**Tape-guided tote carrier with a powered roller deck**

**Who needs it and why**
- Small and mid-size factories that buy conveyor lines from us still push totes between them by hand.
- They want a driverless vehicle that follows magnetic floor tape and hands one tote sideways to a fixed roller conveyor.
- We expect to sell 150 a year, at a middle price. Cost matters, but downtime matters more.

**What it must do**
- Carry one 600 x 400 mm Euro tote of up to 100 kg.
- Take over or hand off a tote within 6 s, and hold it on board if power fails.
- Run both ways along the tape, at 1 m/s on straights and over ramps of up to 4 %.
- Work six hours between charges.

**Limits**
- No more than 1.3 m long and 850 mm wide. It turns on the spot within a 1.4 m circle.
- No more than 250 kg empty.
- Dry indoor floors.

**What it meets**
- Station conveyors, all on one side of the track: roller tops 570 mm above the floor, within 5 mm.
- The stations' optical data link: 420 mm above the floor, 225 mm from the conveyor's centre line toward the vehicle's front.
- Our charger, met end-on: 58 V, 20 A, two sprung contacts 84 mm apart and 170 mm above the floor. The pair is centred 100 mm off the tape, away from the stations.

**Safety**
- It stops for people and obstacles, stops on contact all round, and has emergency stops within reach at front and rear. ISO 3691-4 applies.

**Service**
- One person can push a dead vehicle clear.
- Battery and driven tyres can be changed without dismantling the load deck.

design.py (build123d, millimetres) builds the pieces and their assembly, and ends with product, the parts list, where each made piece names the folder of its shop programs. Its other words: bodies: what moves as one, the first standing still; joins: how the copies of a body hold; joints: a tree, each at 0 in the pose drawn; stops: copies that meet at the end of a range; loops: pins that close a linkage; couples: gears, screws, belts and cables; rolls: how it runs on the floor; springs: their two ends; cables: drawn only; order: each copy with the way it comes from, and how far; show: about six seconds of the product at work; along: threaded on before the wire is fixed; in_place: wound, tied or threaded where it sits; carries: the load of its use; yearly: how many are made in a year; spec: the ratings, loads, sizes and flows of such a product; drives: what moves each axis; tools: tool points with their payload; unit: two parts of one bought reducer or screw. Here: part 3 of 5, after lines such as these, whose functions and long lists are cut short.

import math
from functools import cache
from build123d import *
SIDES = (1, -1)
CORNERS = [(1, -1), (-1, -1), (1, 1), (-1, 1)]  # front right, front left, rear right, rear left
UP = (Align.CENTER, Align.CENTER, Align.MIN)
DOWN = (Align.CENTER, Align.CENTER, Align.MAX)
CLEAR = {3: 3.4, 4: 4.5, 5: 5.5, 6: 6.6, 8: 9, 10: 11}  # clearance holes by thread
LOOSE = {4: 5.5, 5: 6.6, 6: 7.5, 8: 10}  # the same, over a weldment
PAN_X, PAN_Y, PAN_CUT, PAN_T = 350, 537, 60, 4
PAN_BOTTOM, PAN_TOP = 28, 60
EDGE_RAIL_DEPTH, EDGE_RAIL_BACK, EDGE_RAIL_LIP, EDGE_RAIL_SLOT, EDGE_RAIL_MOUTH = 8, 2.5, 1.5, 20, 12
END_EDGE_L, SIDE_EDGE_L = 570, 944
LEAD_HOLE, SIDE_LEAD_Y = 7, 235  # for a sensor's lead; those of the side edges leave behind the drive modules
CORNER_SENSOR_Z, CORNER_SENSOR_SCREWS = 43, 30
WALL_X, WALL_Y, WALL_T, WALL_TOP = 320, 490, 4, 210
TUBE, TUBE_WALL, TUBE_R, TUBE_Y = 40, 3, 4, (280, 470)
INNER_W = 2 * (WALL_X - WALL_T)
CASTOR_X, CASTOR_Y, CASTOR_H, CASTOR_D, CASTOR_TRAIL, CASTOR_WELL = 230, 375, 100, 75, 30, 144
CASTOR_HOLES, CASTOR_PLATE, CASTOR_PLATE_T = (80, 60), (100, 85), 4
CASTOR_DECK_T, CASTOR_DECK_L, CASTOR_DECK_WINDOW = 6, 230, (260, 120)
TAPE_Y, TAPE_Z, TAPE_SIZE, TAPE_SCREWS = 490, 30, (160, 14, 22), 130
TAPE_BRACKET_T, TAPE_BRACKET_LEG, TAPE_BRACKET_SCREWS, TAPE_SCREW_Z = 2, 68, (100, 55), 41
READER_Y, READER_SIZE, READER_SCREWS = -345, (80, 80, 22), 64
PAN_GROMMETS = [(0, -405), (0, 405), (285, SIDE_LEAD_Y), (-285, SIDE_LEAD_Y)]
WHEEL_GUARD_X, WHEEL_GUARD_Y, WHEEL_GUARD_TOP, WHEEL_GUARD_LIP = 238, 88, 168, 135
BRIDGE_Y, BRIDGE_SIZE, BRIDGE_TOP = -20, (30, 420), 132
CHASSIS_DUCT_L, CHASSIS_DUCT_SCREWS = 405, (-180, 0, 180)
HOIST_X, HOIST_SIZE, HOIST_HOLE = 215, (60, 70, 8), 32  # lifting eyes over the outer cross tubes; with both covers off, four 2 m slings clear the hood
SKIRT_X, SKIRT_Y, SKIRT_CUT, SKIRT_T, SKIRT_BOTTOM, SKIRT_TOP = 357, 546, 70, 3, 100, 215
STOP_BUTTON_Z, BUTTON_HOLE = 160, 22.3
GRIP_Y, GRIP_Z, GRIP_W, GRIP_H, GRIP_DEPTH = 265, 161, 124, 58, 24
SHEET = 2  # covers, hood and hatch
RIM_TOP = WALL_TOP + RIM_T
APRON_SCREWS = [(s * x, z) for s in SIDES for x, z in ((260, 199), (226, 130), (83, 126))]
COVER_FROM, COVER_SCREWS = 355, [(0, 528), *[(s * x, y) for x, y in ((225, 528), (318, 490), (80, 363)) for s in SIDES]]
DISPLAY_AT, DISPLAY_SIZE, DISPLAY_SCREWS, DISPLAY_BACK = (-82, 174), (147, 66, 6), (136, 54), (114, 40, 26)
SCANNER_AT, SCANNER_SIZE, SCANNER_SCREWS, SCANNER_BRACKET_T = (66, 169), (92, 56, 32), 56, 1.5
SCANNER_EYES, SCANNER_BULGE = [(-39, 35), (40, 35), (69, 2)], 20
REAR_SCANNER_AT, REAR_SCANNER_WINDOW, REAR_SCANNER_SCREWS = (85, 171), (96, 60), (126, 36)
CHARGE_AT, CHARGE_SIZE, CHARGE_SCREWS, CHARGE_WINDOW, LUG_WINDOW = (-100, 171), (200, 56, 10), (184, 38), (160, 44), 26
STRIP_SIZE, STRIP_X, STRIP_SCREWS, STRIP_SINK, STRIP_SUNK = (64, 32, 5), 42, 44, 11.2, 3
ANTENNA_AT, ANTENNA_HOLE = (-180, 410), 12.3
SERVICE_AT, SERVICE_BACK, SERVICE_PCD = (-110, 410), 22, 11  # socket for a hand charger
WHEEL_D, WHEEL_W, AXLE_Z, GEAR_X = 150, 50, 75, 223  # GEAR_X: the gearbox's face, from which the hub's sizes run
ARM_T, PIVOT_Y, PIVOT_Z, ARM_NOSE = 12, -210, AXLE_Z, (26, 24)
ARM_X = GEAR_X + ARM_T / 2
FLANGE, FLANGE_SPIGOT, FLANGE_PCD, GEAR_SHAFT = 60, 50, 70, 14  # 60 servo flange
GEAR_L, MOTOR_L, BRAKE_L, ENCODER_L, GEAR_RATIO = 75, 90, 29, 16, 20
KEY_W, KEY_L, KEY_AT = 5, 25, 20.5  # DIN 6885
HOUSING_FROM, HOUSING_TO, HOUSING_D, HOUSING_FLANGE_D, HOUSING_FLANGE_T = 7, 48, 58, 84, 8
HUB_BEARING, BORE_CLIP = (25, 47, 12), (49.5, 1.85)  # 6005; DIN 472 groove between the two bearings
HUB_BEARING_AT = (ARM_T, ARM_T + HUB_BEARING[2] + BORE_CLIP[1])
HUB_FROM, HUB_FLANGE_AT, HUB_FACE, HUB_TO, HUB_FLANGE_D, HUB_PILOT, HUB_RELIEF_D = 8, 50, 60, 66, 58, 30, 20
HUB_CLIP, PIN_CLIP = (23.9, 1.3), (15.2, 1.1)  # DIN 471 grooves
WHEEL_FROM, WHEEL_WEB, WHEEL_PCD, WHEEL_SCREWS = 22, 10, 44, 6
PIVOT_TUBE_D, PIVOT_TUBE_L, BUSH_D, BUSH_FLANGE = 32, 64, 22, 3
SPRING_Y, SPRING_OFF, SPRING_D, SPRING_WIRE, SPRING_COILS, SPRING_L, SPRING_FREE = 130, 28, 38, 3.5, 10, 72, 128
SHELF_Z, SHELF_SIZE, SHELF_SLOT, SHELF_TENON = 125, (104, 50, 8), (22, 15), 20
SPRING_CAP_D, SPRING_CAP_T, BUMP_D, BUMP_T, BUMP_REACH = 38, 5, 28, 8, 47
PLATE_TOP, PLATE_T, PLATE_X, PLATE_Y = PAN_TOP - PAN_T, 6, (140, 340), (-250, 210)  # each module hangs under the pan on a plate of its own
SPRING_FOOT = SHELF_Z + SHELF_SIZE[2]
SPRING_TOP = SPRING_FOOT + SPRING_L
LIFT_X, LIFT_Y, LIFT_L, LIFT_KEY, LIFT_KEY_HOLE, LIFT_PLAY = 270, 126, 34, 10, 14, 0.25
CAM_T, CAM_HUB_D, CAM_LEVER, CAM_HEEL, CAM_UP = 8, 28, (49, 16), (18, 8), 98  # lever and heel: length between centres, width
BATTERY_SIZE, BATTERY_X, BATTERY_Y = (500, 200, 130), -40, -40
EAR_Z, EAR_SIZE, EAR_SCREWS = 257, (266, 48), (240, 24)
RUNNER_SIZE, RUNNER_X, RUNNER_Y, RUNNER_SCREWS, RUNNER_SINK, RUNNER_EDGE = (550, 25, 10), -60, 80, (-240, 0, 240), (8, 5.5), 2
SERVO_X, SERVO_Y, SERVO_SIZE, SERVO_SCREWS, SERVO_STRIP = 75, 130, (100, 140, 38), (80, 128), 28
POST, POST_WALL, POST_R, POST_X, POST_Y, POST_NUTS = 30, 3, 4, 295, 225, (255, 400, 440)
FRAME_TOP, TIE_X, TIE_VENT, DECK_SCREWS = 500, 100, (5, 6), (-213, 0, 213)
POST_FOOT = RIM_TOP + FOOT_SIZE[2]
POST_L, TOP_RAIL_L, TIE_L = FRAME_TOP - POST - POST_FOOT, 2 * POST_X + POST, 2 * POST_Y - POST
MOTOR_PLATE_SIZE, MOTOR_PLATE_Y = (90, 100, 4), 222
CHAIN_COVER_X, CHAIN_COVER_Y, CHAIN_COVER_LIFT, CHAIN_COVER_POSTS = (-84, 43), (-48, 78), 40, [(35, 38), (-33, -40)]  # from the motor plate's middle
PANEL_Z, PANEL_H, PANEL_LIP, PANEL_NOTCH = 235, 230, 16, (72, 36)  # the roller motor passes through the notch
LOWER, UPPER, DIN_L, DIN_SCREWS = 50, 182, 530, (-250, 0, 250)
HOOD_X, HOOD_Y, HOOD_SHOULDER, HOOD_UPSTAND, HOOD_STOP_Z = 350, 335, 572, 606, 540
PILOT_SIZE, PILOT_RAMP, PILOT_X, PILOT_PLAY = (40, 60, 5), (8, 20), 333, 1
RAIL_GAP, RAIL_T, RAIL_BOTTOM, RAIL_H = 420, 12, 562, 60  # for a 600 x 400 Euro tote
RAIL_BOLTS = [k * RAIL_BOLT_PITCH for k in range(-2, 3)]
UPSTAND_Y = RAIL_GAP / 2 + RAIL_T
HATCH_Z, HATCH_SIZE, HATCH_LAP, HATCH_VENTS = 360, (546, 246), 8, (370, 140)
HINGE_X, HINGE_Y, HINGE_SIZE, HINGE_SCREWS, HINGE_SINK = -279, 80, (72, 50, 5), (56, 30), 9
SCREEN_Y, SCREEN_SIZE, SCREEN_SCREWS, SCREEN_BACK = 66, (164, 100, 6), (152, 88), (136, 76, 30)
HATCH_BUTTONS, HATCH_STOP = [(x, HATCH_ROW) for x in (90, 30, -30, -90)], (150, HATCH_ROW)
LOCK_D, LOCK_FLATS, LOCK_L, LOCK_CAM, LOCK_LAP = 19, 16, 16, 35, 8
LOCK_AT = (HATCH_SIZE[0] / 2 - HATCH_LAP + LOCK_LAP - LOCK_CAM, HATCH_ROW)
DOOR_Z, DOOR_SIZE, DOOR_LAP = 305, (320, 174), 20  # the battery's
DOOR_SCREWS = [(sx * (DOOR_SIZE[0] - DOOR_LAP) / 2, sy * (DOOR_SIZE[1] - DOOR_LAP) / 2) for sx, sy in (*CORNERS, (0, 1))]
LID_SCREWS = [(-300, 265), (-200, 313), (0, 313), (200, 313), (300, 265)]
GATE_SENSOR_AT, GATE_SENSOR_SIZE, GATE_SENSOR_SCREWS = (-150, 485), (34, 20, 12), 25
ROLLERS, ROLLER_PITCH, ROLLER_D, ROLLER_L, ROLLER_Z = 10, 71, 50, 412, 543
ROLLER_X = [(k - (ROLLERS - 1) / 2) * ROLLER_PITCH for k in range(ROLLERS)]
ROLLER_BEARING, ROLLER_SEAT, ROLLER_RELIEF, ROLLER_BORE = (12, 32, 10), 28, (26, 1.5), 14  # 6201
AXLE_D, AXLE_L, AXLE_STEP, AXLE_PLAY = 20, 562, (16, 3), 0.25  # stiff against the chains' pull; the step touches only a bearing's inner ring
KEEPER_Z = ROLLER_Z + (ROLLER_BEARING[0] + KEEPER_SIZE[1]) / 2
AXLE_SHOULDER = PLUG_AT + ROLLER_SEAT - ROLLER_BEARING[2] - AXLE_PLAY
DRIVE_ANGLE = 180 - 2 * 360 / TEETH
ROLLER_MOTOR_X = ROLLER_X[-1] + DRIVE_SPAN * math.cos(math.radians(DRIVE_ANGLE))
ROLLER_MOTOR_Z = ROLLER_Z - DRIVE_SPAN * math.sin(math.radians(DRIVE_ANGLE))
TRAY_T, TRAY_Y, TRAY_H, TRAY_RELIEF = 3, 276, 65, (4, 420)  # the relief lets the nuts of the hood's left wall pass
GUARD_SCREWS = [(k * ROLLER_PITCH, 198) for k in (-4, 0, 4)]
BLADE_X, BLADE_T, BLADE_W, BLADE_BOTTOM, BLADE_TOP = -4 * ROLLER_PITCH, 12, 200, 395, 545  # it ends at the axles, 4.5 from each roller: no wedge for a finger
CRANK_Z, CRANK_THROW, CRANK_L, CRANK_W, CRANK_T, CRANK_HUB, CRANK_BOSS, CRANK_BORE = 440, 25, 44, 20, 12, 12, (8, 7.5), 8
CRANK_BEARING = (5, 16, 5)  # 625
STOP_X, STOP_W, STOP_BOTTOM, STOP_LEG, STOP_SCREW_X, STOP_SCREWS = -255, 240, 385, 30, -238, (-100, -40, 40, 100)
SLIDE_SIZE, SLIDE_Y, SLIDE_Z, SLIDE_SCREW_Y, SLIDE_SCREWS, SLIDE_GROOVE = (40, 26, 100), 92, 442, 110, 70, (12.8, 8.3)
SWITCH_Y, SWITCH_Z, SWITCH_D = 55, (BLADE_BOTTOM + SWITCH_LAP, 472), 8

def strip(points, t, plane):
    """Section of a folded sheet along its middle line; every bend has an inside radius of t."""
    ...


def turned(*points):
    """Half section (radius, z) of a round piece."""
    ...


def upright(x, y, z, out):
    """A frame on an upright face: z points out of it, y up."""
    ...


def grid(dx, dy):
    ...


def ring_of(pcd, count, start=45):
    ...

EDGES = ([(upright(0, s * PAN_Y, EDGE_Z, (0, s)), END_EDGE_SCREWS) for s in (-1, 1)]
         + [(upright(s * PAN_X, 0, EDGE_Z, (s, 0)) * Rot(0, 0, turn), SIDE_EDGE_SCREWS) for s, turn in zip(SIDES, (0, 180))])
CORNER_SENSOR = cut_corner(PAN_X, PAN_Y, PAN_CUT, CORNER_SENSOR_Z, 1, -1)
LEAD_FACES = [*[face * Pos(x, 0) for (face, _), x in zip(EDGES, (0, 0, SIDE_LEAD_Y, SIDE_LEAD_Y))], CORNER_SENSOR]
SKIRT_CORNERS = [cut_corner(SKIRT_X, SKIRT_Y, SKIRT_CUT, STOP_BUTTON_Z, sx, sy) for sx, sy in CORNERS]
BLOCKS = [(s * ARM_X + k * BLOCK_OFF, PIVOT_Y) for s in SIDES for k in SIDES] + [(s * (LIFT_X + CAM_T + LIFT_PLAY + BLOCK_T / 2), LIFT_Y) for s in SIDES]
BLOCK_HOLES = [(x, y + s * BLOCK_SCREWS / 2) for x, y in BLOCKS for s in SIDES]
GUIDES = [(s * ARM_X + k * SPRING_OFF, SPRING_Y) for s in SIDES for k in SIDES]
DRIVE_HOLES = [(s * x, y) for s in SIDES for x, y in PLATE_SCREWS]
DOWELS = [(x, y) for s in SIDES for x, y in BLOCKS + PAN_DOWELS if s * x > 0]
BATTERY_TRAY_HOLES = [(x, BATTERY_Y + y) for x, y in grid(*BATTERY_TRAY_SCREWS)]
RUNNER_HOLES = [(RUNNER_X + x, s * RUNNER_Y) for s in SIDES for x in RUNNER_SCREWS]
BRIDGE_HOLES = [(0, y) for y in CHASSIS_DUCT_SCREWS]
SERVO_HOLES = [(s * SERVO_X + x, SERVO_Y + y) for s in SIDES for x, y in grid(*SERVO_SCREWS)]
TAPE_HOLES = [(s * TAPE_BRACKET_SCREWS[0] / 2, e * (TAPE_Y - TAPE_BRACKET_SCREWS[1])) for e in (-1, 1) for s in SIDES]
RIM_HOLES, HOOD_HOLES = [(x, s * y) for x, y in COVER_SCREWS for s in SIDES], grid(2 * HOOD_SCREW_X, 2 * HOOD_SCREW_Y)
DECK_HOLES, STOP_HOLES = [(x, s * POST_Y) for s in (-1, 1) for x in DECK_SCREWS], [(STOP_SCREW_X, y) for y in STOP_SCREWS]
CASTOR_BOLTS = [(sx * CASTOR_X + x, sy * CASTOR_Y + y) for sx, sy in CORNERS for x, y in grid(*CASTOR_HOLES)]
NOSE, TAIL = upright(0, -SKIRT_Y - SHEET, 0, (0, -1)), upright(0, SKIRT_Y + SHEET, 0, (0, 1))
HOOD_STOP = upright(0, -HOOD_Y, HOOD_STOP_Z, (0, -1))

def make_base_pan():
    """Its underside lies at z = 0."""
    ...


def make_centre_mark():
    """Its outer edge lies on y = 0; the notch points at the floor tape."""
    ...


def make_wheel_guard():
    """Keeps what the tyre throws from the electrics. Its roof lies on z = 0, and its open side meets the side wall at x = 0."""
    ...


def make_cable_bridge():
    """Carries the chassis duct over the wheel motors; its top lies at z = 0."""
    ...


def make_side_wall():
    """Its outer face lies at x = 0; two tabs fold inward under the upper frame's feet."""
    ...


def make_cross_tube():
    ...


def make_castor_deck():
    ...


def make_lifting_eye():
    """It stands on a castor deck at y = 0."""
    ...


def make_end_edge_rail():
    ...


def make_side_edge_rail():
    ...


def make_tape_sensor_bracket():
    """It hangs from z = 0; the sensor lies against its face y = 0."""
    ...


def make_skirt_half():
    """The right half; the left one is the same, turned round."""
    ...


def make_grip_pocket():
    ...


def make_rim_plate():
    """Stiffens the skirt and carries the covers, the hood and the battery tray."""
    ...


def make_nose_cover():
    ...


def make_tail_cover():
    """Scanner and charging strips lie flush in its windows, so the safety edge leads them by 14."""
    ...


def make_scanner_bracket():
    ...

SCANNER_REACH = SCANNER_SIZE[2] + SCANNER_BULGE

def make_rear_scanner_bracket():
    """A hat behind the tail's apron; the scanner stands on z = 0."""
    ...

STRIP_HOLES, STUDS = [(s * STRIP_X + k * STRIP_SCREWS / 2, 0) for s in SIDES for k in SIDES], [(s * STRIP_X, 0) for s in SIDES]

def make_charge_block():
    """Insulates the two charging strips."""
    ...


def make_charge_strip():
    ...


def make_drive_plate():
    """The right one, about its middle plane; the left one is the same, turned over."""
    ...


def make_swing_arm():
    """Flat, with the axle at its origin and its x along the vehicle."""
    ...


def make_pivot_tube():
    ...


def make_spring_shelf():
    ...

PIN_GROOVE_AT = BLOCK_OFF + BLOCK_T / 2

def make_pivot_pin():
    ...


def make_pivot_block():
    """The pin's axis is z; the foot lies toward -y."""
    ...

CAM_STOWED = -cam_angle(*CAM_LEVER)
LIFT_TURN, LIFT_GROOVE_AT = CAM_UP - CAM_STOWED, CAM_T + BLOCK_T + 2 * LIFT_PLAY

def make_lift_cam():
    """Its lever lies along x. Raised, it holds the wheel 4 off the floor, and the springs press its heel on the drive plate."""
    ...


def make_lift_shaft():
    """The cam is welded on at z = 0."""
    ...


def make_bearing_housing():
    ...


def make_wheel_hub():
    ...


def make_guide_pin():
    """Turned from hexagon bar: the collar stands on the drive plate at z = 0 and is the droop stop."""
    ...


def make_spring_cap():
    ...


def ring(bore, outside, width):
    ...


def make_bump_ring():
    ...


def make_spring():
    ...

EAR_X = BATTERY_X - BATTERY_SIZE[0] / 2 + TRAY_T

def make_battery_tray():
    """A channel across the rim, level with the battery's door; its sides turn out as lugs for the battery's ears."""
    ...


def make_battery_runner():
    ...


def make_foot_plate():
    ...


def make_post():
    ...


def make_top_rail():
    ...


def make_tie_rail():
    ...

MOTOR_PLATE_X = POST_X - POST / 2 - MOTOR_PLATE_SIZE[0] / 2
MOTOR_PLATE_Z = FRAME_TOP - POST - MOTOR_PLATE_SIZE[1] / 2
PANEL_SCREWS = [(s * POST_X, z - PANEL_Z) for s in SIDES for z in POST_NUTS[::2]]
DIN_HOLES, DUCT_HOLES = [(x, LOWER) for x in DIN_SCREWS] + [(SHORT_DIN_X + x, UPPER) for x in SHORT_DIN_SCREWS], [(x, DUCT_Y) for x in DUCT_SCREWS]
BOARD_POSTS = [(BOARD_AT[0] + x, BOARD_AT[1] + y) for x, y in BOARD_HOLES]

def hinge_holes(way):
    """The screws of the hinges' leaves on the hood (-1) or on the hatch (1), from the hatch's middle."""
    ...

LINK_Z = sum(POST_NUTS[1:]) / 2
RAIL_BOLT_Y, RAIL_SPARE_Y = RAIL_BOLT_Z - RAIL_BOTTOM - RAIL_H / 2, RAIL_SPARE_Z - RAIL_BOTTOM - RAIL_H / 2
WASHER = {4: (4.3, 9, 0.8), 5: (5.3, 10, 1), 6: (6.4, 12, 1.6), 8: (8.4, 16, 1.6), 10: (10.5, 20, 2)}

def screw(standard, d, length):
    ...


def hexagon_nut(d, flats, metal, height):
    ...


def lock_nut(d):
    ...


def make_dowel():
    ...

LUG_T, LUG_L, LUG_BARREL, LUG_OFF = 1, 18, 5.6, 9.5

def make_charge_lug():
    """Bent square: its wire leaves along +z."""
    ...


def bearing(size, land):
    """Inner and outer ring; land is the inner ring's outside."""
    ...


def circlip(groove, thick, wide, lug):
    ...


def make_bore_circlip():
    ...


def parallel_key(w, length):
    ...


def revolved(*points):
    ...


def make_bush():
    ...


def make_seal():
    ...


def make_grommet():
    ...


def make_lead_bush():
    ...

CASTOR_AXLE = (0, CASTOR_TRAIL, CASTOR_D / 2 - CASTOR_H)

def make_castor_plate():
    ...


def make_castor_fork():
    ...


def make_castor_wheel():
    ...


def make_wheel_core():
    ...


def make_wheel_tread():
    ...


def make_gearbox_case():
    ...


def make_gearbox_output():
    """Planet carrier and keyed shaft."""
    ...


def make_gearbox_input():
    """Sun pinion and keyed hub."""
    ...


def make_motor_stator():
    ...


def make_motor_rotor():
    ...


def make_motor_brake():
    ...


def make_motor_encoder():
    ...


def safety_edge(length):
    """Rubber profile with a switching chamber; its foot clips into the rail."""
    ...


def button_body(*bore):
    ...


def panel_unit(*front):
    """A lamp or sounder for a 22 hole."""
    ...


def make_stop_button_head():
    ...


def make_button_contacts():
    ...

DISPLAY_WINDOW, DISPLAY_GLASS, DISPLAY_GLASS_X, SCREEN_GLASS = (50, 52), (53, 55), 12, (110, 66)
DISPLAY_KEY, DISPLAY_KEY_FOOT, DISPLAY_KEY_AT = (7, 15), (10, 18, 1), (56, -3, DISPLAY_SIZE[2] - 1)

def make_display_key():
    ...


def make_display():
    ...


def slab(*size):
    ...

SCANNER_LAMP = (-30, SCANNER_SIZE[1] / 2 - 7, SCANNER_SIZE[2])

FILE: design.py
def make_scanner():
    """Infrared obstacle sensor; its optics bulge from the lower front."""
    w, h, deep = SCANNER_SIZE
    with BuildPart() as scanner:
        Box(w, h, deep, align=UP)
        fillet(scanner.edges().filter_by(Axis.Z), 3)
        with BuildSketch(Plane.XZ.offset(h / 2 + 2)):
            with BuildLine():
                Polyline((w / 2 - 3, deep + 4), (w / 2 - 3, 6), (3 - w / 2, 6), (3 - w / 2, deep + 4))
                ThreePointArc((3 - w / 2, deep + 4), (0, SCANNER_REACH), (w / 2 - 3, deep + 4))
            make_face()
        extrude(amount=14 - h)
        with GridLocations(SCANNER_SCREWS, 0, 2, 1):
            Hole(4 / 2, 9)
    return scanner.part


def make_corner_sensor():
    with BuildPart() as sensor:
        with BuildSketch():
            RectangleRounded(42, 30, 3)
        extrude(amount=10)
        with Locations((0, 0, 10)):
            Box(20, 14, 2, mode=Mode.SUBTRACT)
            with GridLocations(CORNER_SENSOR_SCREWS, 0, 2, 1):
                CounterBoreHole(CLEAR[3] / 2, 3, 4)
    return sensor.part


def make_gate_sensor():
    """It looks along +y, up past the sill; its lead leaves through a gland in its back."""
    w, high, deep = GATE_SENSOR_SIZE
    with BuildPart() as sensor:
        Box(w, high, deep, align=UP)
        with Locations((0, high / 2, deep / 2)):
            Box(16, 1, 8, mode=Mode.SUBTRACT)  # lens
        Cylinder(LEAD_HOLE / 2 - 0.2, SHEET, align=DOWN)
        with GridLocations(GATE_SENSOR_SCREWS, 0, 2, 1):
            Hole(CLEAR[3] / 2)
    return sensor.part


def make_tape_sensor():
    with BuildPart() as sensor:
        Box(TAPE_SIZE[0], TAPE_SIZE[2], TAPE_SIZE[1], align=UP)
        chamfer(sensor.edges().group_by(Axis.Z)[-1], 1.5)
        with GridLocations(TAPE_SCREWS, 0, 2, 1):
            Hole(4 / 2, 9)
    return sensor.part


def box_unit(size, holes, d, ear):
    """A cased unit on z = 0, with a sunk screw at each of holes; ear is what is left under the heads."""
    with BuildPart() as unit:
        with BuildSketch():
            RectangleRounded(*size[:2], 4)
        extrude(amount=size[2])
        chamfer(unit.edges().group_by(Axis.Z)[-1], 1)
        with Locations(*[(x, y, size[2]) for x, y in holes]):
            CounterBoreHole(CLEAR[d] / 2, d + 0.5, size[2] - ear)
    return unit.part


SERVO_EAR = 4


def make_servo_driver():
    w, long, high = SERVO_SIZE
    with BuildPart() as driver:
        Box(w, long, SERVO_EAR, align=UP)
        Box(w, long - 26, high - 8, align=UP)
        with GridLocations(2 * SERVO_STRIP, 0, 2, 1):
            Box(14, long - 30, high, align=UP)  # plug strips
        with GridLocations(*SERVO_SCREWS, 2, 2):
            Hole(CLEAR[4] / 2)
    return driver.part


BATTERY_Z, HANDLE_BAR, HANDLE_ROOM = RIM_TOP + TRAY_T + RUNNER_SIZE[2], 12, (32, 110)
SOCKET_SIZE, BATTERY_PLUG, SOCKET_DEPTH, SOCKET_CATCH = (24, 62, 28), (18, 54, 50), 20, 11
BATTERY_SOCKET = upright(-(BATTERY_SIZE[0] + SOCKET_SIZE[0]) / 2, BATTERY_SIZE[1] / 2, 92, (0, 1))


def make_battery():
    """A rack pack with a handle at each end; its ears and its socket are at the door's end."""
    w, long, high = BATTERY_SIZE
    with BuildPart() as battery:
        Box(w, long, high, align=UP)
        fillet(battery.edges().filter_by(Axis.X), 3)
        with BuildSketch(Plane.YZ.offset(-w / 2)):
            with Locations((0, EAR_Z - BATTERY_Z)):
                Rectangle(*EAR_SIZE)
                with GridLocations(*EAR_SCREWS, 2, 2):
                    Circle(LOOSE[6] / 2, mode=Mode.SUBTRACT)
        extrude(amount=TRAY_T)
        with BuildSketch(Plane.XY.offset(high / 2)):
            RectangleRounded(w + 2 * (HANDLE_ROOM[0] + HANDLE_BAR), HANDLE_ROOM[1] + 2 * HANDLE_BAR, 16)
            RectangleRounded(w + 2 * HANDLE_ROOM[0], HANDLE_ROOM[1], 4, mode=Mode.SUBTRACT)
        extrude(amount=HANDLE_BAR / 2, both=True)
        with Locations(BATTERY_SOCKET):
            Box(*SOCKET_SIZE, align=DOWN)
            Box(BATTERY_PLUG[0] + 0.2, BATTERY_PLUG[1] + 0.2, SOCKET_DEPTH, align=DOWN, mode=Mode.SUBTRACT)
            with Locations((0, 0, -SOCKET_CATCH)):
                Box(BATTERY_PLUG[0] + 1.4, 11, 4, align=DOWN, mode=Mode.SUBTRACT)
    return battery.part


def make_battery_plug():
    """It pulls out sideways, off the battery's way."""
    x = BATTERY_PLUG[0] / 2
    with BuildPart() as plug:
        with Locations((0, 0, -SOCKET_DEPTH)):
            Box(*BATTERY_PLUG, align=UP)
        with BuildSketch(Plane.XZ):  # its catches
            Polygon((-x - 0.5, -SOCKET_CATCH), (-x, -SOCKET_CATCH - 3), (x, -SOCKET_CATCH - 3), (x + 0.5, -SOCKET_CATCH), align=None)
        extrude(amount=5, both=True)
    return plug.part


def hinge_leaf(way):
    """The leaf on the hood (-1) or the thinner one on the hatch (1); their faces lie on z = 0 and meet when it is wide open."""
    (wide, high, r), pin = HINGE_SIZE, 2.5
    with BuildPart() as leaf:
        with Locations((way * wide / 4, 0)):
            Box(wide / 2, high, r - SHEET if way > 0 else r, align=DOWN)
        Cylinder(r + 0.2, high if way > 0 else high / 2, rotation=(90, 0, 0), mode=Mode.SUBTRACT)
        if way > 0:
            Cylinder(r, high / 2 - 0.4, rotation=(90, 0, 0))
            Box(r + 1, high / 2 - 0.4, r - SHEET, align=(Align.MIN, Align.CENTER, Align.MAX))
            Cylinder(pin + 0.05, high, rotation=(90, 0, 0), mode=Mode.SUBTRACT)
        else:
            with GridLocations(0, 0.75 * high, 1, 2):
                Cylinder(r, high / 4, rotation=(90, 0, 0))
            Cylinder(pin, high, rotation=(90, 0, 0))
        with Locations((way * HINGE_SCREWS[0] / 2, 0)), GridLocations(0, HINGE_SCREWS[1], 1, 2):
            CounterSinkHole(CLEAR[4] / 2, HINGE_SINK / 2, counter_sink_angle=90)
    return leaf.part


LOCK_HEAD, LOCK_PLUG = (23, 2.5), 13


def make_hatch_lock():
    with BuildPart() as lock:
        Cylinder(LOCK_D / 2, LOCK_L, align=DOWN)
        Box(LOCK_D, LOCK_FLATS, 2 * LOCK_L, mode=Mode.INTERSECT)
        Cylinder(LOCK_HEAD[0] / 2, LOCK_HEAD[1], align=UP)
        chamfer(lock.edges().group_by(Axis.Z)[-1], 1)
        with Locations((0, 0, LOCK_HEAD[1])):
            CounterBoreHole(LOCK_PLUG / 2 + 0.05, LOCK_PLUG / 2 + 1.05, 1.5)
    return lock.part


def make_hatch_lock_plug():
    r, top = LOCK_PLUG / 2, LOCK_HEAD[1]
    with BuildPart() as plug:
        revolve(turned((0, -LOCK_L - 0.1), (r, -LOCK_L - 0.1), (r, top - 1.4), (r + 1, top - 1.4), (r + 1, top), (0, top)), Axis.Z)
        Box(2.3, 7.8, LOCK_L, mode=Mode.SUBTRACT)  # keyway
    return plug.part


def make_hatch_lock_cam():
    """Cranked forward round the nut, to the back of the hood's wall."""
    t, root, tip = 2, -LOCK_L - 1.1, -2 * SHEET - 1
    with BuildPart() as cam:
        extrude(strip([(-8, root), (17, root), (17, tip), (LOCK_CAM, tip)], t, Plane.XZ), 8, both=True)
        with BuildSketch(Plane.XY.offset(root - t / 2)):  # its screw
            RegularPolygon(4, 6, major_radius=False)
        extrude(amount=-3.5)
    return cam.part


def barrel(d, front, back, collar):
    """A threaded barrel sensor, with a hexagon that bears on z = 0."""
    with BuildPart() as sensor:
        with BuildSketch():
            RegularPolygon(collar / 2, 6, major_radius=False)
        extrude(amount=4)
        Cylinder(d / 2, front, align=UP)
        Cylinder(d / 2, back, align=DOWN)
    return sensor.part


def make_antenna():
    with BuildPart() as antenna:
        revolve(turned((0, -14), (6, -14), (6, 0), (23, 0), (21, 15), (0, 15)), Axis.Z)
        fillet(antenna.edges().group_by(Axis.Z)[-1], 6)
    return antenna.part


SERVICE_PINS = ring_of(SERVICE_PCD, 3, 90)  # interlock, minus, plus


def make_service_socket():
    """Its contacts lie sunk in the insert, out of a finger's reach."""
    with BuildPart() as socket:
        revolve(turned((0, -SERVICE_BACK), (9.5, -SERVICE_BACK), (9.5, -13), (11, -13), (11, 0), (14.75, 0), (14.75, 3), (12, 3), (12, 13), (0, 13)), Axis.Z)
        with Locations(*[(x, y, 13) for x, y in SERVICE_PINS]):
            Hole(1.6, 12)
        with Locations((0, -9, 13)):
            Box(3, 2, 8, align=DOWN, mode=Mode.SUBTRACT)  # keyway
    return socket.part


def make_service_cap():
    return revolved((0, 13), (12, 13), (12, 4), (14.5, 4), (14.5, 15), (13.5, 16), (0, 16))


def din_rail(length, holes):
    """EN 60715, 35 x 7.5."""
    half = [(13.5, 0), (13.5, 6.5), (17.5, 6.5), (17.5, 7.5), (12.5, 7.5), (12.5, 1)]
    with BuildPart() as rail:
        with BuildSketch(Plane.YZ):
            Polygon(*half, *[(-y, z) for y, z in half[::-1]], align=None)
        extrude(amount=length / 2, both=True)
        with Locations(*[(x, 0) for x in holes]):
            Hole(CLEAR[4] / 2)
    return rail.part


# Units on the control rails (rail, places along it, width, height, depth, poles)
FUSE = (14, 60, 60, 1)
MODULES = {
    "Breaker": (LOWER, [232.5], 36, 82, 72, 2), "Contactor": (LOWER, [187.5, 142.5], 44, 77, 86, 3), "Precharge resistor": (LOWER, [105], 17.5, 60, 60, 1),
    "Power terminals": (LOWER, [75], 40, 50, 46, 4), "Drive fuse": (LOWER, [45, 30], *FUSE), "Charge fuse": (LOWER, [15], *FUSE), "Charge contactor": (LOWER, [-15], 44, 77, 86, 3),
    "Safety relay": (LOWER, [-75], 67.5, 90, 90, 9), "Signal terminals": (LOWER, [-177.5], 130, 50, 46, 20), "Hatch socket": (LOWER, [-255], 15, 60, 46, 2),
    "Converter": (UPPER, [232.5], 60, 90, 90, 4), "Fuse terminal": (UPPER, [195], *FUSE), "Deck fuse": (UPPER, [180], *FUSE), "Deck contactor": (UPPER, [150], 44, 68, 73, 4),
    "Roller driver": (UPPER, [105], 36, 80, 80, 4), "Stop driver": (UPPER, [75], 22.5, 80, 70, 3), "Bus module": (UPPER, [45], 36, 80, 70, 6), "Wireless client": (UPPER, [12.5], 25, 80, 75, 2)}
PLUS_POLES, MINUS_POLES = (60, 73), (80, 90)  # where leads enter the two bridged pairs of the power terminals


def module(name):
    """Its foot snaps over the rail's flanges."""
    w, h, deep, poles = MODULES[name][2:]
    half = [(17.6, 7.5), (17.6, 6.5), (16.9, 6.5), (18.5, 3), (h / 2, 3), (h / 2, 0.6 * deep + 14), (h / 2 - 12, 0.6 * deep + 14), (h / 2 - 14, deep)]
    with BuildPart() as unit:
        with BuildSketch(Plane.YZ):
            Polygon(*half, *[(-y, z) for y, z in half[::-1]], align=None)
        extrude(amount=w / 2, both=True)
        with Locations((0, 0, 0.6 * deep + 14)), GridLocations(w / poles, h - 12, poles, 2):
            Hole(2, 3)  # terminal screws
    return unit.part


DUCT_SIZE, DUCT_WALL, DUCT_PITCH, DUCT_BEAD = (25, 45), 1.5, 15, (0.5, 2)


def wiring_duct(length, holes):
    with BuildPart() as duct:
        Box(length, *DUCT_SIZE, align=UP)
        with Locations((0, 0, DUCT_SIZE[1])):
            Box(length, DUCT_SIZE[0] + 2 * DUCT_BEAD[0], DUCT_BEAD[1], align=DOWN)
        with Locations((0, 0, DUCT_WALL)):
            Box(length, DUCT_SIZE[0] - 2 * DUCT_WALL, DUCT_SIZE[1], align=UP, mode=Mode.SUBTRACT)
        with Locations((0, 0, 6)), GridLocations(DUCT_PITCH, 0, length // DUCT_PITCH, 1):
            Box(9, 2 * DUCT_SIZE[0], DUCT_SIZE[1], align=UP, mode=Mode.SUBTRACT)
        with Locations(*[(x, 0) for x in holes]):
            Hole(CLEAR[4] / 2)
    return duct.part


def duct_lid(length):
    """Its lips snap under the beads of the duct's fingers."""
    wall, bead, under = DUCT_SIZE[0] / 2, DUCT_SIZE[0] / 2 + DUCT_BEAD[0], -DUCT_BEAD[1]
    half = [(bead, 0), (bead, under), (wall, under), (bead + 0.3, under - 2), (bead + 1, under - 2), (bead + 1, 1)]
    with BuildPart() as lid:
        with BuildSketch(Plane.YZ):
            Polygon(*half, *[(-y, z) for y, z in half[::-1]], align=None)
        extrude(amount=length / 2, both=True)
    return lid.part


# ---- Where things stand

TURNS = [Rot(0, 0, 0), Rot(0, 0, 180)]
FLIP = Rot(180, 0, 0)
DRIVES = [upright(s * GEAR_X, 0, AXLE_Z, (s, 0)) for s in SIDES]  # right, left
ARMS = [upright(s * ARM_X - ARM_T / 2, 0, AXLE_Z, (1, 0)) for s in SIDES]
PIVOTS = [upright(s * ARM_X, PIVOT_Y, PIVOT_Z, (1, 0)) for s in SIDES]
LIFTS = [upright(s * LIFT_X, LIFT_Y, PIVOT_Z, (s, 0)) for s in SIDES]
CASTORS = [Pos(sx * CASTOR_X, sy * CASTOR_Y, CASTOR_H) for sx, sy in CORNERS]
TAPE_SENSORS = [upright(0, s * TAPE_Y, TAPE_SCREW_Z, (0, s)) for s in (-1, 1)]
READER = Pos(0, READER_Y, PAN_TOP - PAN_T) * FLIP
READER_EAR, LINK_SIZE, LINK_EAR = 10, (44, 58, 32), 10
DISPLAY, SCANNER = NOSE * Pos(*DISPLAY_AT), NOSE * Pos(*SCANNER_AT)
REAR_SCANNER, CHARGER = TAIL * Pos(*REAR_SCANNER_AT, -SCANNER_REACH), TAIL * Pos(*CHARGE_AT, -SHEET - CHARGE_SIZE[2])
SCANNERS = [SCANNER * Pos(0, 0, SCANNER_BRACKET_T), REAR_SCANNER]
BRIDGE, SERVICE = Pos(0, BRIDGE_Y, BRIDGE_TOP), Pos(*SERVICE_AT, SKIRT_TOP)
BATTERY_TRAY, BATTERY = Pos(0, BATTERY_Y, RIM_TOP), Pos(BATTERY_X, BATTERY_Y, BATTERY_Z)
BATTERY_LUGS = upright(EAR_X, BATTERY_Y, EAR_Z, (-1, 0))
STRIP_AT = CHARGE_SIZE[2] - STRIP_SUNK
LEGEND_T = 1
PANEL = upright(0, POST_Y - POST / 2 - SHEET, PANEL_Z, (0, 1))
PANEL_FACE = PANEL * Pos(0, 0, SHEET)
LINK = upright(-POST_X - POST / 2, -POST_Y, LINK_Z, (-1, 0))
LINK_HOLES = [(0, z - LINK_Z) for z in POST_NUTS[1:]]
HATCH = upright(0, HOOD_Y, HATCH_Z, (0, 1))

HATCH_FACE = HATCH * Pos(0, 0, SHEET)
HINGES, LOCK = [HATCH * Pos(HINGE_X, s * HINGE_Y, HINGE_SIZE[2]) for s in SIDES], HATCH_FACE * Pos(*LOCK_AT)
DOOR, GATE_SENSOR = upright(-HOOD_X, BATTERY_Y, DOOR_Z, (-1, 0)), upright(-HOOD_X, 0, 0, (-1, 0)) * Pos(*GATE_SENSOR_AT)
PILOTS = [upright(sx * PILOT_X, sy * (TRAY_Y + TRAY_T + PILOT_PLAY), HOOD_SHOULDER - SHEET - PILOT_SIZE[1], (sy, 0)) for sx, sy in CORNERS]
KEEPERS = [upright(0, s * TRAY_Y, KEEPER_Z, (0, s)) for s in (-1, 1)]
STOP_BUTTONS, TAIL_LAMPS = [*SKIRT_CORNERS[:2], HATCH_FACE * Pos(*HATCH_STOP), HOOD_STOP], SKIRT_CORNERS[2:]
BUTTON_SEATS = [place * Pos(0, 0, LEGEND_T) for place in STOP_BUTTONS]
RAILS = [upright(0, s * UPSTAND_Y, RAIL_BOTTOM + RAIL_H / 2, (0, -s)) for s in (-1, 1)]
ROLLER_AXES = [Location(Plane((x, 0, ROLLER_Z), x_dir=(1, 0, 0), z_dir=(0, 1, 0))) for x in ROLLER_X]
ROLLER_ENDS = [axis * end for axis in ROLLER_AXES for end in (FLIP, Location())]  # front, rear
ROLLER_MOTOR = upright(ROLLER_MOTOR_X, MOTOR_PLATE_Y, ROLLER_MOTOR_Z, (0, 1))
MOTOR_PLATE = upright(MOTOR_PLATE_X, MOTOR_PLATE_Y, MOTOR_PLATE_Z, (0, 1))
CHAIN_COVER = MOTOR_PLATE * Pos(0, 0, MOTOR_PLATE_SIZE[2] + CHAIN_COVER_LIFT)
MOTOR_SHAFT = ROLLER_MOTOR * Rot(0, 0, DRIVE_ANGLE)
STOP_MOTOR = upright(STOP_X, 0, CRANK_Z, (-1, 0))
CRANK_AT = STOP_X - BLADE_X - CRANK_BEARING[2] / 2 - CRANK_BOSS[1] - CRANK_T
CRANK_PIN = STOP_MOTOR * Pos(0, -CRANK_THROW, CRANK_AT + CRANK_T + CRANK_BOSS[1])
SLIDES = [upright(STOP_X - TRAY_T, 0, SLIDE_Z, (-1, 0)) * turn * Pos(SLIDE_Y, 0) for turn in TURNS]
SLIDE_HOLES = [(SLIDE_SCREW_Y - SLIDE_Y, s * SLIDE_SCREWS / 2) for s in SIDES]
SWITCHES = [upright(STOP_X - TRAY_T, SWITCH_Y, z, (-1, 0)) for z in SWITCH_Z]


def at(frames, places, z=0):
    """Each of places, at height z, in each of frames."""
    return [frame * Pos(x, y, z) for frame in frames for x, y in places]


def behind(frames, places, z=0):
    """The same, facing the other way."""
    return [place * FLIP for place in at(frames, places, z)]


GROUND, MIDDLE = [Location()], [(0, 0)]
LUGS = [place * TURNS[1] for place in behind([CHARGER], STUDS, STRIP_AT)]
STRIP_NUTS = behind([CHARGER], STRIP_HOLES) + at(LUGS, MIDDLE, LUG_T)
SET_NUTS = [  # the sheet or tube, the kind of nut, and its places
    ("Base pan-1", "M6 clinch nut", at(GROUND, DRIVE_HOLES, PAN_TOP)), ("Cable bridge-1", "M4 clinch nut", behind([BRIDGE], BRIDGE_HOLES, -SHEET)),
    ("Rim plate-1", "M4 clinch nut", behind(GROUND, RIM_HOLES, WALL_TOP)), ("Rim plate-1", "M5 clinch nut", behind(GROUND, HOOD_HOLES, WALL_TOP)),
    ("Rim plate-1", "M6 clinch nut", behind(GROUND, BATTERY_TRAY_HOLES, WALL_TOP)),
    *[(f"Skirt half-{k + 1}", "M4 clinch nut", [p for p in behind([end], APRON_SCREWS, -SHEET - SKIRT_T) if p.position.X * s > 0]) for k, s in enumerate(SIDES) for end in (NOSE, TAIL)],
    ("Nose cover-1", "M3 clinch nut", behind([DISPLAY], grid(*DISPLAY_SCREWS), -SHEET)), ("Nose cover-1", "M4 clinch nut", behind([SCANNER], SCANNER_EYES, -SHEET)),
    ("Rear scanner bracket-1", "M4 clinch nut", behind([REAR_SCANNER], grid(*REAR_SCANNER_SCREWS), SCANNER_REACH - 2 * SHEET)),
    ("Battery tray-1", "M4 clinch nut", behind([BATTERY_TRAY], RUNNER_HOLES)), ("Battery tray-1", "M6 clinch nut", behind([BATTERY_LUGS], grid(*EAR_SCREWS), -TRAY_T)),
    ("Control plate-1", "M3 clinch nut", behind([PANEL], BOARD_POSTS)), ("Control plate-1", "M4 clinch nut", behind([PANEL], DIN_HOLES + DUCT_HOLES)),
    ("Deck tray-1", "M4 clinch nut", behind(GROUND, GUARD_SCREWS, FRAME_TOP)),
    ("Stop bracket-1", "M6 clinch nut", behind(GROUND, STOP_HOLES, FRAME_TOP - TRAY_T)), ("Stop bracket-1", "M6 clinch nut", behind(SLIDES, SLIDE_HOLES, -TRAY_T)),
    ("Hood rear-1", "M4 clinch nut", behind([HATCH], hinge_holes(-1), -SHEET)), ("Hood rear-1", "M4 clinch nut", behind(GROUND, LID_SCREWS, HOOD_SHOULDER - SHEET)),
    ("Hood left-1", "M4 clinch nut", behind([DOOR], DOOR_SCREWS, -SHEET)), ("Hood left-1", "M3 clinch nut", behind([GATE_SENSOR], grid(GATE_SENSOR_SCREWS, 0)[:2], -SHEET)),
    ("Hatch-1", "M3 clinch nut", behind([HATCH * Pos(0, SCREEN_Y)], grid(*SCREEN_SCREWS))), ("Hatch-1", "M4 clinch nut", behind([HATCH], hinge_holes(1))),
    ("Post-2", "M5 rivet nut", at([LINK], LINK_HOLES)), ("Post-3", "M5 rivet nut", behind([PANEL_FACE], PANEL_SCREWS[2:])), ("Post-4", "M5 rivet nut", behind([PANEL_FACE], PANEL_SCREWS[:2])),
    ("Top rail-1", "M6 rivet nut", at(GROUND, DECK_HOLES[:3], FRAME_TOP)), ("Top rail-2", "M6 rivet nut", at(GROUND, DECK_HOLES[3:], FRAME_TOP))]


def nut_places(kind):
    return [place for _, each, places in SET_NUTS if each == kind for place in places]


# Screws without a locknut are fitted with threadlocker: medium strength, and low on covers and hatch.
SCREWS = {  # standard, thread, length
    "Castor bolt": ("ISO4762", 8, 25), "Bumper screw": ("ISO7380", 4, 8), "Corner sensor screw": ("ISO4762", 3, 10), "Tape sensor screw": ("ISO4762", 4, 8),
    "Tape bracket screw": ("ISO4762", 4, 6), "Reader screw": ("ISO4762", 4, 16), "Block screw": ("ISO4762", 8, 20), "Housing screw": ("ISO4762", 5, 30),
    "Motor screw": ("ISO4762", 5, 16), "Wheel screw": ("ISO4762", 6, 20), "Battery screw": ("ISO4762", 6, 12), "Servo driver screw": ("ISO4762", 4, 10),
    "Frame bolt": ("ISO4762", 8, 30), "Cover screw": ("ISO7380", 4, 8), "Display screw": ("ISO7380", 3, 10), "Scanner screw": ("ISO4762", 4, 8),
    "Scanner bracket screw": ("ISO7380", 4, 6), "Charge block screw": ("ISO7380", 4, 20), "Charge strip screw": ("ISO10642", 5, 20), "Plate screw": ("ISO4762", 5, 12),
    "Control rail screw": ("ISO7380", 4, 6), "Board screw": ("ISO4762", 3, 6), "Link screw": ("ISO4762", 5, 20), "Roller motor screw": ("ISO4762", 5, 12),
    "Sprocket set screw": ("ISO4026", 5, 8), "Deck screw": ("ISO4762", 6, 16), "Keeper screw": ("ISO7380", 4, 8), "Stop bracket screw": ("ISO4762", 6, 10),
    "Stop motor screw": ("ISO4762", 3, 8), "Crank set screw": ("ISO4026", 4, 8), "Crank pin screw": ("ISO4762", 5, 20), "Stop guide screw": ("ISO4762", 6, 50),
    "Hood screw": ("ISO7380", 5, 12), "Rail bolt": ("ISO4762", 6, 16), "Rail end screw": ("ISO7380", 4, 12), "Hatch screw": ("ISO7380", 4, 8), "Screen screw": ("ISO7380", 3, 10),
    "Guard screw": ("ISO7380", 4, 8), "Chain cover screw": ("ISO7380", 4, 8), "Drive plate screw": ("ISO4762", 6, 16), "Charge stud": ("ISO10642", 5, 16),
    "Battery tray screw": ("ISO7380", 6, 12), "Runner screw": ("ISO4762", 4, 10), "Hinge screw": ("ISO10642", 4, 10), "Gate sensor screw": ("ISO7380", 3, 16)}


def screws(name, places):
    return [place * screw(*SCREWS[name]) for place in places]


def copies(piece, places):
    return [place * piece for place in places]


def on_rail(name):
    rail, places = MODULES[name][:2]
    return copies(module(name), at([PANEL_FACE], [(x, rail) for x in places]))


if __name__ == "__main__":
    hub_inner, hub_outer = bearing(HUB_BEARING, 32)
    roller_inner, roller_outer = bearing(ROLLER_BEARING, 18.4)
    crank_inner, crank_outer = bearing(CRANK_BEARING, 8.5)
    hub_bearings = [drive * Pos(0, 0, z) for drive in DRIVES for z in HUB_BEARING_AT]
    roller_bearings = at(ROLLER_ENDS, MIDDLE, AXLE_SHOULDER + AXLE_PLAY)
    pivot_ends = [pivot * end for pivot in PIVOTS for end in (Location(), FLIP)]
    rail_bolts = [(x, RAIL_BOLT_Y) for x in RAIL_BOLTS]
    hatch_buttons = at([HATCH_FACE], HATCH_BUTTONS)
    button_nut = hexagon_nut(22, 26, 6, 6)
    assembly = Compound(children=[
        Pos(0, 0, PAN_TOP - PAN_T) * make_base_pan(),  # Base pan-1
        *copies(make_cross_tube(), [upright(0, s * y, PAN_TOP + TUBE / 2, (1, 0)) for s in (-1, 1) for y in TUBE_Y]),  # Cross tube
        *copies(make_side_wall(), at(TURNS, [(WALL_X, 0)], PAN_TOP)),  # Side wall
        *copies(make_castor_deck(), at(TURNS, [(0, -CASTOR_Y)], CASTOR_H)),  # Castor deck
        *copies(make_lifting_eye(), [upright(sx * HOIST_X, sy * TUBE_Y[1], CASTOR_H + CASTOR_DECK_T, (0, sy)) for sx, sy in CORNERS]),  # Lifting eye
        *copies(make_wheel_guard(), at(TURNS, [(INNER_W / 2, 0)], WHEEL_GUARD_TOP - SHEET)),  # Wheel guard
        BRIDGE * make_cable_bridge(),  # Cable bridge-1
        BRIDGE * Rot(0, 0, 90) * wiring_duct(CHASSIS_DUCT_L, CHASSIS_DUCT_SCREWS),  # Chassis duct-1
        BRIDGE * Rot(0, 0, 90) * Pos(0, 0, DUCT_SIZE[1]) * duct_lid(CHASSIS_DUCT_L),  # Chassis duct lid-1
        *copies(make_centre_mark(), [Rot(0, 0, 90 * k) * Pos(0, -edge, PAN_TOP) for k, edge in enumerate(2 * (PAN_Y, PAN_X))]),  # Centre mark
        *copies(make_castor_plate(), CASTORS),  # Castor plate
        *copies(make_castor_fork(), CASTORS),  # Castor fork
        *copies(make_castor_wheel(), [castor * upright(*CASTOR_AXLE, (1, 0)) for castor in CASTORS]),  # Castor wheel
        *screws("Castor bolt", at(GROUND, CASTOR_BOLTS, CASTOR_H + CASTOR_DECK_T)),  # Castor bolt
        *copies(lock_nut(8), behind(GROUND, CASTOR_BOLTS, CASTOR_H - CASTOR_PLATE_T)),  # Castor nut
        *copies(make_grommet(), at(GROUND, PAN_GROMMETS, PAN_TOP)),  # Grommet
        *copies(make_lead_bush(), [face * Pos(0, 0, -PAN_T) * FLIP for face in LEAD_FACES]),  # Lead bush
        *copies(make_end_edge_rail(), [face for face, _ in EDGES[:2]]),  # End bumper rail
        *copies(make_side_edge_rail(), [face for face, _ in EDGES[2:]]),  # Side bumper rail
        *screws("Bumper screw", [face * Pos(x, 0, EDGE_RAIL_BACK) for face, holes in EDGES for x in holes]),  # Bumper screw
        *copies(safety_edge(END_EDGE_L), [face for face, _ in EDGES[:2]]),  # End safety edge
        *copies(safety_edge(SIDE_EDGE_L), [face for face, _ in EDGES[2:]]),  # Side safety edge
        CORNER_SENSOR * make_corner_sensor(),  # Corner sensor-1
        CORNER_SENSOR * Pos(0, 0, 9) * slab(20, 14, 1),  # Corner sensor lens-1
        *screws("Corner sensor screw", at([CORNER_SENSOR], grid(CORNER_SENSOR_SCREWS, 0)[:2], 6)),  # Corner sensor screw
        *copies(make_tape_sensor_bracket(), at(TURNS, [(0, -TAPE_Y)], PAN_TOP - PAN_T)),  # Tape sensor bracket
        *copies(make_tape_sensor(), TAPE_SENSORS),  # Tape sensor
        *screws("Tape sensor screw", at([sensor * FLIP for sensor in TAPE_SENSORS], grid(TAPE_SCREWS, 0)[:2], TAPE_BRACKET_T)),  # Tape sensor screw
        *screws("Tape bracket screw", behind(GROUND, TAPE_HOLES, PAN_TOP - PAN_T - TAPE_BRACKET_T)),  # Tape bracket screw
        READER * box_unit(READER_SIZE, grid(READER_SCREWS, READER_SCREWS), 4, READER_EAR),  # RFID reader-1
        *screws("Reader screw", at([READER], grid(READER_SCREWS, READER_SCREWS), READER_EAR)),  # Reader screw

        *copies(make_swing_arm(), ARMS),  # Swing arm
        *copies(make_pivot_tube(), PIVOTS),  # Pivot tube
        *copies(make_spring_shelf(), [Pos(s * ARM_X, SPRING_Y, SHELF_Z) for s in SIDES]),  # Spring shelf
        *copies(make_bush(), at(pivot_ends, MIDDLE, PIVOT_TUBE_L / 2)),  # Pivot bush
        *copies(make_pivot_pin(), PIVOTS),  # Pivot pin
        *copies(circlip(PIN_CLIP[0], 1, 2.2, 3.7), at(pivot_ends, MIDDLE, PIN_GROOVE_AT + 0.05) + at(LIFTS, MIDDLE, LIFT_GROOVE_AT + 0.05)),  # Pivot circlip
        *copies(make_pivot_block(), [upright(x, y, PIVOT_Z, (1, 0)) for x, y in BLOCKS]),  # Pivot block
        *copies(make_drive_plate(), [Pos(0, 0, PLATE_TOP - PLATE_T / 2) * Rot(0, turn, 0) for turn in (0, 180)]),  # Drive plate
        *copies(make_dowel(), at(GROUND, DOWELS, PLATE_TOP - PLATE_T)),  # Dowel
        *copies(make_lift_shaft(), LIFTS),  # Lift shaft
        *copies(make_lift_cam(), [upright(s * (LIFT_X + CAM_T / 2), LIFT_Y, PIVOT_Z, (1, 0)) * Rot(0, 0, CAM_STOWED) for s in SIDES]),  # Lift cam
        *screws("Block screw", behind(GROUND, BLOCK_HOLES, PLATE_TOP - PLATE_T)),  # Block screw
        *screws("Drive plate screw", behind(GROUND, DRIVE_HOLES, PLATE_TOP - PLATE_T)),  # Drive plate screw
        *copies(make_bearing_housing(), DRIVES),  # Bearing housing
        *copies(make_bore_circlip(), at(DRIVES, MIDDLE, HUB_BEARING_AT[1] - 1.8)),  # Housing circlip
        *copies(hub_inner, hub_bearings),  # Hub bearing inner
        *copies(hub_outer, hub_bearings),  # Hub bearing outer
        *copies(make_seal(), behind(DRIVES, MIDDLE, HOUSING_TO)),  # Hub seal
        *copies(make_wheel_hub(), DRIVES),  # Wheel hub
        *copies(circlip(HUB_CLIP[0], 1.2, 3, 4.4), at(DRIVES, MIDDLE, HUB_BEARING_AT[0] - 1.25)),  # Hub circlip
        *copies(make_gearbox_case(), DRIVES),  # Gearbox case
        *copies(make_gearbox_output(), DRIVES),  # Gearbox output
        *copies(make_gearbox_input(), DRIVES),  # Gearbox input
        *copies(parallel_key(KEY_W, KEY_L), [drive * Pos(GEAR_SHAFT / 2 - 3, 0, KEY_AT) * Rot(0, 90, 0) for drive in DRIVES]),  # Hub key
        *copies(make_motor_stator(), DRIVES),  # Motor stator
        *copies(make_motor_rotor(), DRIVES),  # Motor rotor
        *copies(make_motor_brake(), DRIVES),  # Motor brake
        *copies(make_motor_encoder(), DRIVES),  # Motor encoder
        *screws("Motor screw", behind(DRIVES, ring_of(FLANGE_PCD, 4), -GEAR_L - 7)),  # Motor screw
        *screws("Housing screw", at(DRIVES, ring_of(FLANGE_PCD, 4), ARM_T + HOUSING_FLANGE_T)),  # Housing screw
        *copies(make_wheel_core(), DRIVES),  # Wheel core
        *copies(make_wheel_tread(), DRIVES),  # Wheel tread
        *screws("Wheel screw", at(DRIVES, ring_of(WHEEL_PCD, WHEEL_SCREWS, 0), HUB_FACE + WHEEL_WEB)),  # Wheel screw
        *copies(make_guide_pin(), [place * Rot(0, 0, 90) for place in at(GROUND, GUIDES, PLATE_TOP)]),  # Guide pin
        *copies(lock_nut(10), behind(GROUND, GUIDES, PLATE_TOP - PLATE_T)),  # Guide pin nut
        *copies(make_spring(), at(GROUND, GUIDES, SPRING_FOOT)),  # Spring
        *copies(make_spring_cap(), at(GROUND, GUIDES, SPRING_TOP)),  # Spring cap
        *copies(make_bump_ring(), at(GROUND, GUIDES, SPRING_TOP - BUMP_REACH - BUMP_T)),  # Bump ring
        *copies(lock_nut(10), at(GROUND, GUIDES, SPRING_TOP + SPRING_CAP_T)),  # Preload nut

        BATTERY_TRAY * make_battery_tray(),  # Battery tray-1
        *screws("Battery tray screw", at(GROUND, BATTERY_TRAY_HOLES, RIM_TOP + TRAY_T)),  # Battery tray screw
        *copies(make_battery_runner(), at([BATTERY_TRAY], [(RUNNER_X, s * RUNNER_Y) for s in SIDES], TRAY_T)),  # Battery runner
        *screws("Runner screw", at([BATTERY_TRAY], RUNNER_HOLES, TRAY_T + RUNNER_SIZE[2] - RUNNER_SINK[1])),  # Runner screw
        BATTERY * make_battery(),  # Battery-1
        BATTERY * BATTERY_SOCKET * make_battery_plug(),  # Battery plug-1
        *screws("Battery screw", at([BATTERY_LUGS], grid(*EAR_SCREWS), TRAY_T)),  # Battery screw
        *copies(make_servo_driver(), [Pos(s * SERVO_X, SERVO_Y, PAN_TOP) for s in SIDES]),  # Servo driver
        *screws("Servo driver screw", at(GROUND, SERVO_HOLES, PAN_TOP + SERVO_EAR)),  # Servo driver screw

        Pos(0, 0, WALL_TOP) * make_rim_plate(),  # Rim plate-1
        *copies(make_skirt_half(), at(TURNS, MIDDLE, SKIRT_BOTTOM)),  # Skirt half
        *copies(make_grip_pocket(), [upright(sx * (SKIRT_X - SKIRT_T - GRIP_DEPTH), sy * GRIP_Y, GRIP_Z, (sx, 0)) for sx, sy in CORNERS]),  # Grip pocket
        *copies(ring(BUTTON_HOLE, 46, LEGEND_T), STOP_BUTTONS),  # Stop button ring
        *copies(button_body((9, 11), (9, 4)), BUTTON_SEATS),  # Stop button body
        *copies(make_stop_button_head(), BUTTON_SEATS),  # Stop button head
        *copies(button_nut, [place * Pos(0, 0, -t) * FLIP for place, t in zip(STOP_BUTTONS, (SKIRT_T, SKIRT_T, SHEET, SHEET))]),  # Stop button nut
        *copies(make_button_contacts(), BUTTON_SEATS),  # Stop button contacts
        *copies(panel_unit((13, 10), (8, 13), (0, 14)), TAIL_LAMPS),  # Tail lamp
        *copies(button_nut, [place * Pos(0, 0, -SKIRT_T) * FLIP for place in TAIL_LAMPS]),  # Tail lamp nut
        Pos(0, 0, RIM_TOP) * make_nose_cover(),  # Nose cover-1
        TURNS[1] * Pos(0, 0, RIM_TOP) * make_tail_cover(),  # Tail cover-1
        *screws("Cover screw", at(TURNS, [(x, -y) for x, y in COVER_SCREWS], RIM_TOP + SHEET) + at([NOSE, TAIL], APRON_SCREWS)),  # Cover screw
        DISPLAY * make_display(),  # Display-1
        DISPLAY * Pos(DISPLAY_GLASS_X, 0, DISPLAY_SIZE[2] - 1) * slab(*DISPLAY_GLASS, 1),  # Display glass-1
        DISPLAY * Pos(DISPLAY_KEY_AT) * make_display_key(),  # Display key-1
        *screws("Display screw", at([DISPLAY], grid(*DISPLAY_SCREWS), DISPLAY_SIZE[2])),  # Display screw
        SCANNER * make_scanner_bracket(),  # Scanner bracket-1
        REAR_SCANNER * make_rear_scanner_bracket(),  # Rear scanner bracket-1
        *copies(make_scanner(), SCANNERS),  # Scanner
        *copies(slab(20, 8, 1.5), [scanner * Pos(SCANNER_LAMP) for scanner in SCANNERS]),  # Scanner lamp
        *screws("Scanner screw", behind([SCANNER, REAR_SCANNER * Pos(0, 0, -SHEET)], grid(SCANNER_SCREWS, 0)[:2])),  # Scanner screw
        *screws("Scanner bracket screw", at([SCANNER], SCANNER_EYES, SCANNER_BRACKET_T) + at([REAR_SCANNER], grid(*REAR_SCANNER_SCREWS), SCANNER_REACH)),  # Scanner bracket screw
        CHARGER * make_charge_block(),  # Charge block-1
        *copies(make_charge_strip(), at([CHARGER], STUDS, STRIP_AT)),  # Charge strip
        *screws("Charge strip screw", at([CHARGER], STRIP_HOLES, STRIP_AT + STRIP_SIZE[2])),  # Charge strip screw
        *screws("Charge stud", at([CHARGER], STUDS, STRIP_AT + STRIP_SIZE[2])),  # Charge stud
        *copies(make_charge_lug(), LUGS),  # Charge lug

        *copies(ring(*WASHER[5]), STRIP_NUTS),  # Charge strip washer
        *copies(lock_nut(5), at(STRIP_NUTS[:4], MIDDLE, WASHER[5][2])),  # Charge strip nut
        *copies(lock_nut(5), at(STRIP_NUTS[4:], MIDDLE, WASHER[5][2])),  # Charge stud nut
        *screws("Charge block screw", at([CHARGER], grid(*CHARGE_SCREWS), CHARGE_SIZE[2] + SHEET)),  # Charge block screw
        *copies(ring(*WASHER[4]), behind([CHARGER], grid(*CHARGE_SCREWS))),  # Charge block washer
        *copies(lock_nut(4), behind([CHARGER], grid(*CHARGE_SCREWS), -WASHER[4][2])),  # Charge block nut
        Pos(*ANTENNA_AT, SKIRT_TOP) * make_antenna(),  # Antenna-1
        Pos(*ANTENNA_AT, RIM_TOP) * FLIP * hexagon_nut(12, 17, 4, 4),  # Antenna nut-1
        SERVICE * make_service_socket(),  # Service socket-1
        SERVICE * make_service_cap(),  # Service socket cap-1
        SERVICE * Pos(0, 0, -SHEET) * FLIP * button_nut,  # Service socket nut-1

        *copies(make_foot_plate(), at(GROUND, grid(2 * POST_X, 2 * POST_Y), RIM_TOP)),  # Foot plate
        *copies(make_post(), [place * Rot(0, 0, turn) for place, turn in zip(at(GROUND, grid(2 * POST_X, 2 * POST_Y), POST_FOOT), (0, 90, 180, 180))]),  # Post
        *copies(make_top_rail(), [upright(-TOP_RAIL_L / 2, s * POST_Y, FRAME_TOP - POST / 2, (1, 0)) for s in (-1, 1)]),  # Top rail
        *copies(make_tie_rail(), [upright(s * TIE_X, -TIE_L / 2, FRAME_TOP - POST / 2, (0, 1)) * Rot(0, 0, 180) for s in SIDES]),  # Tie rail
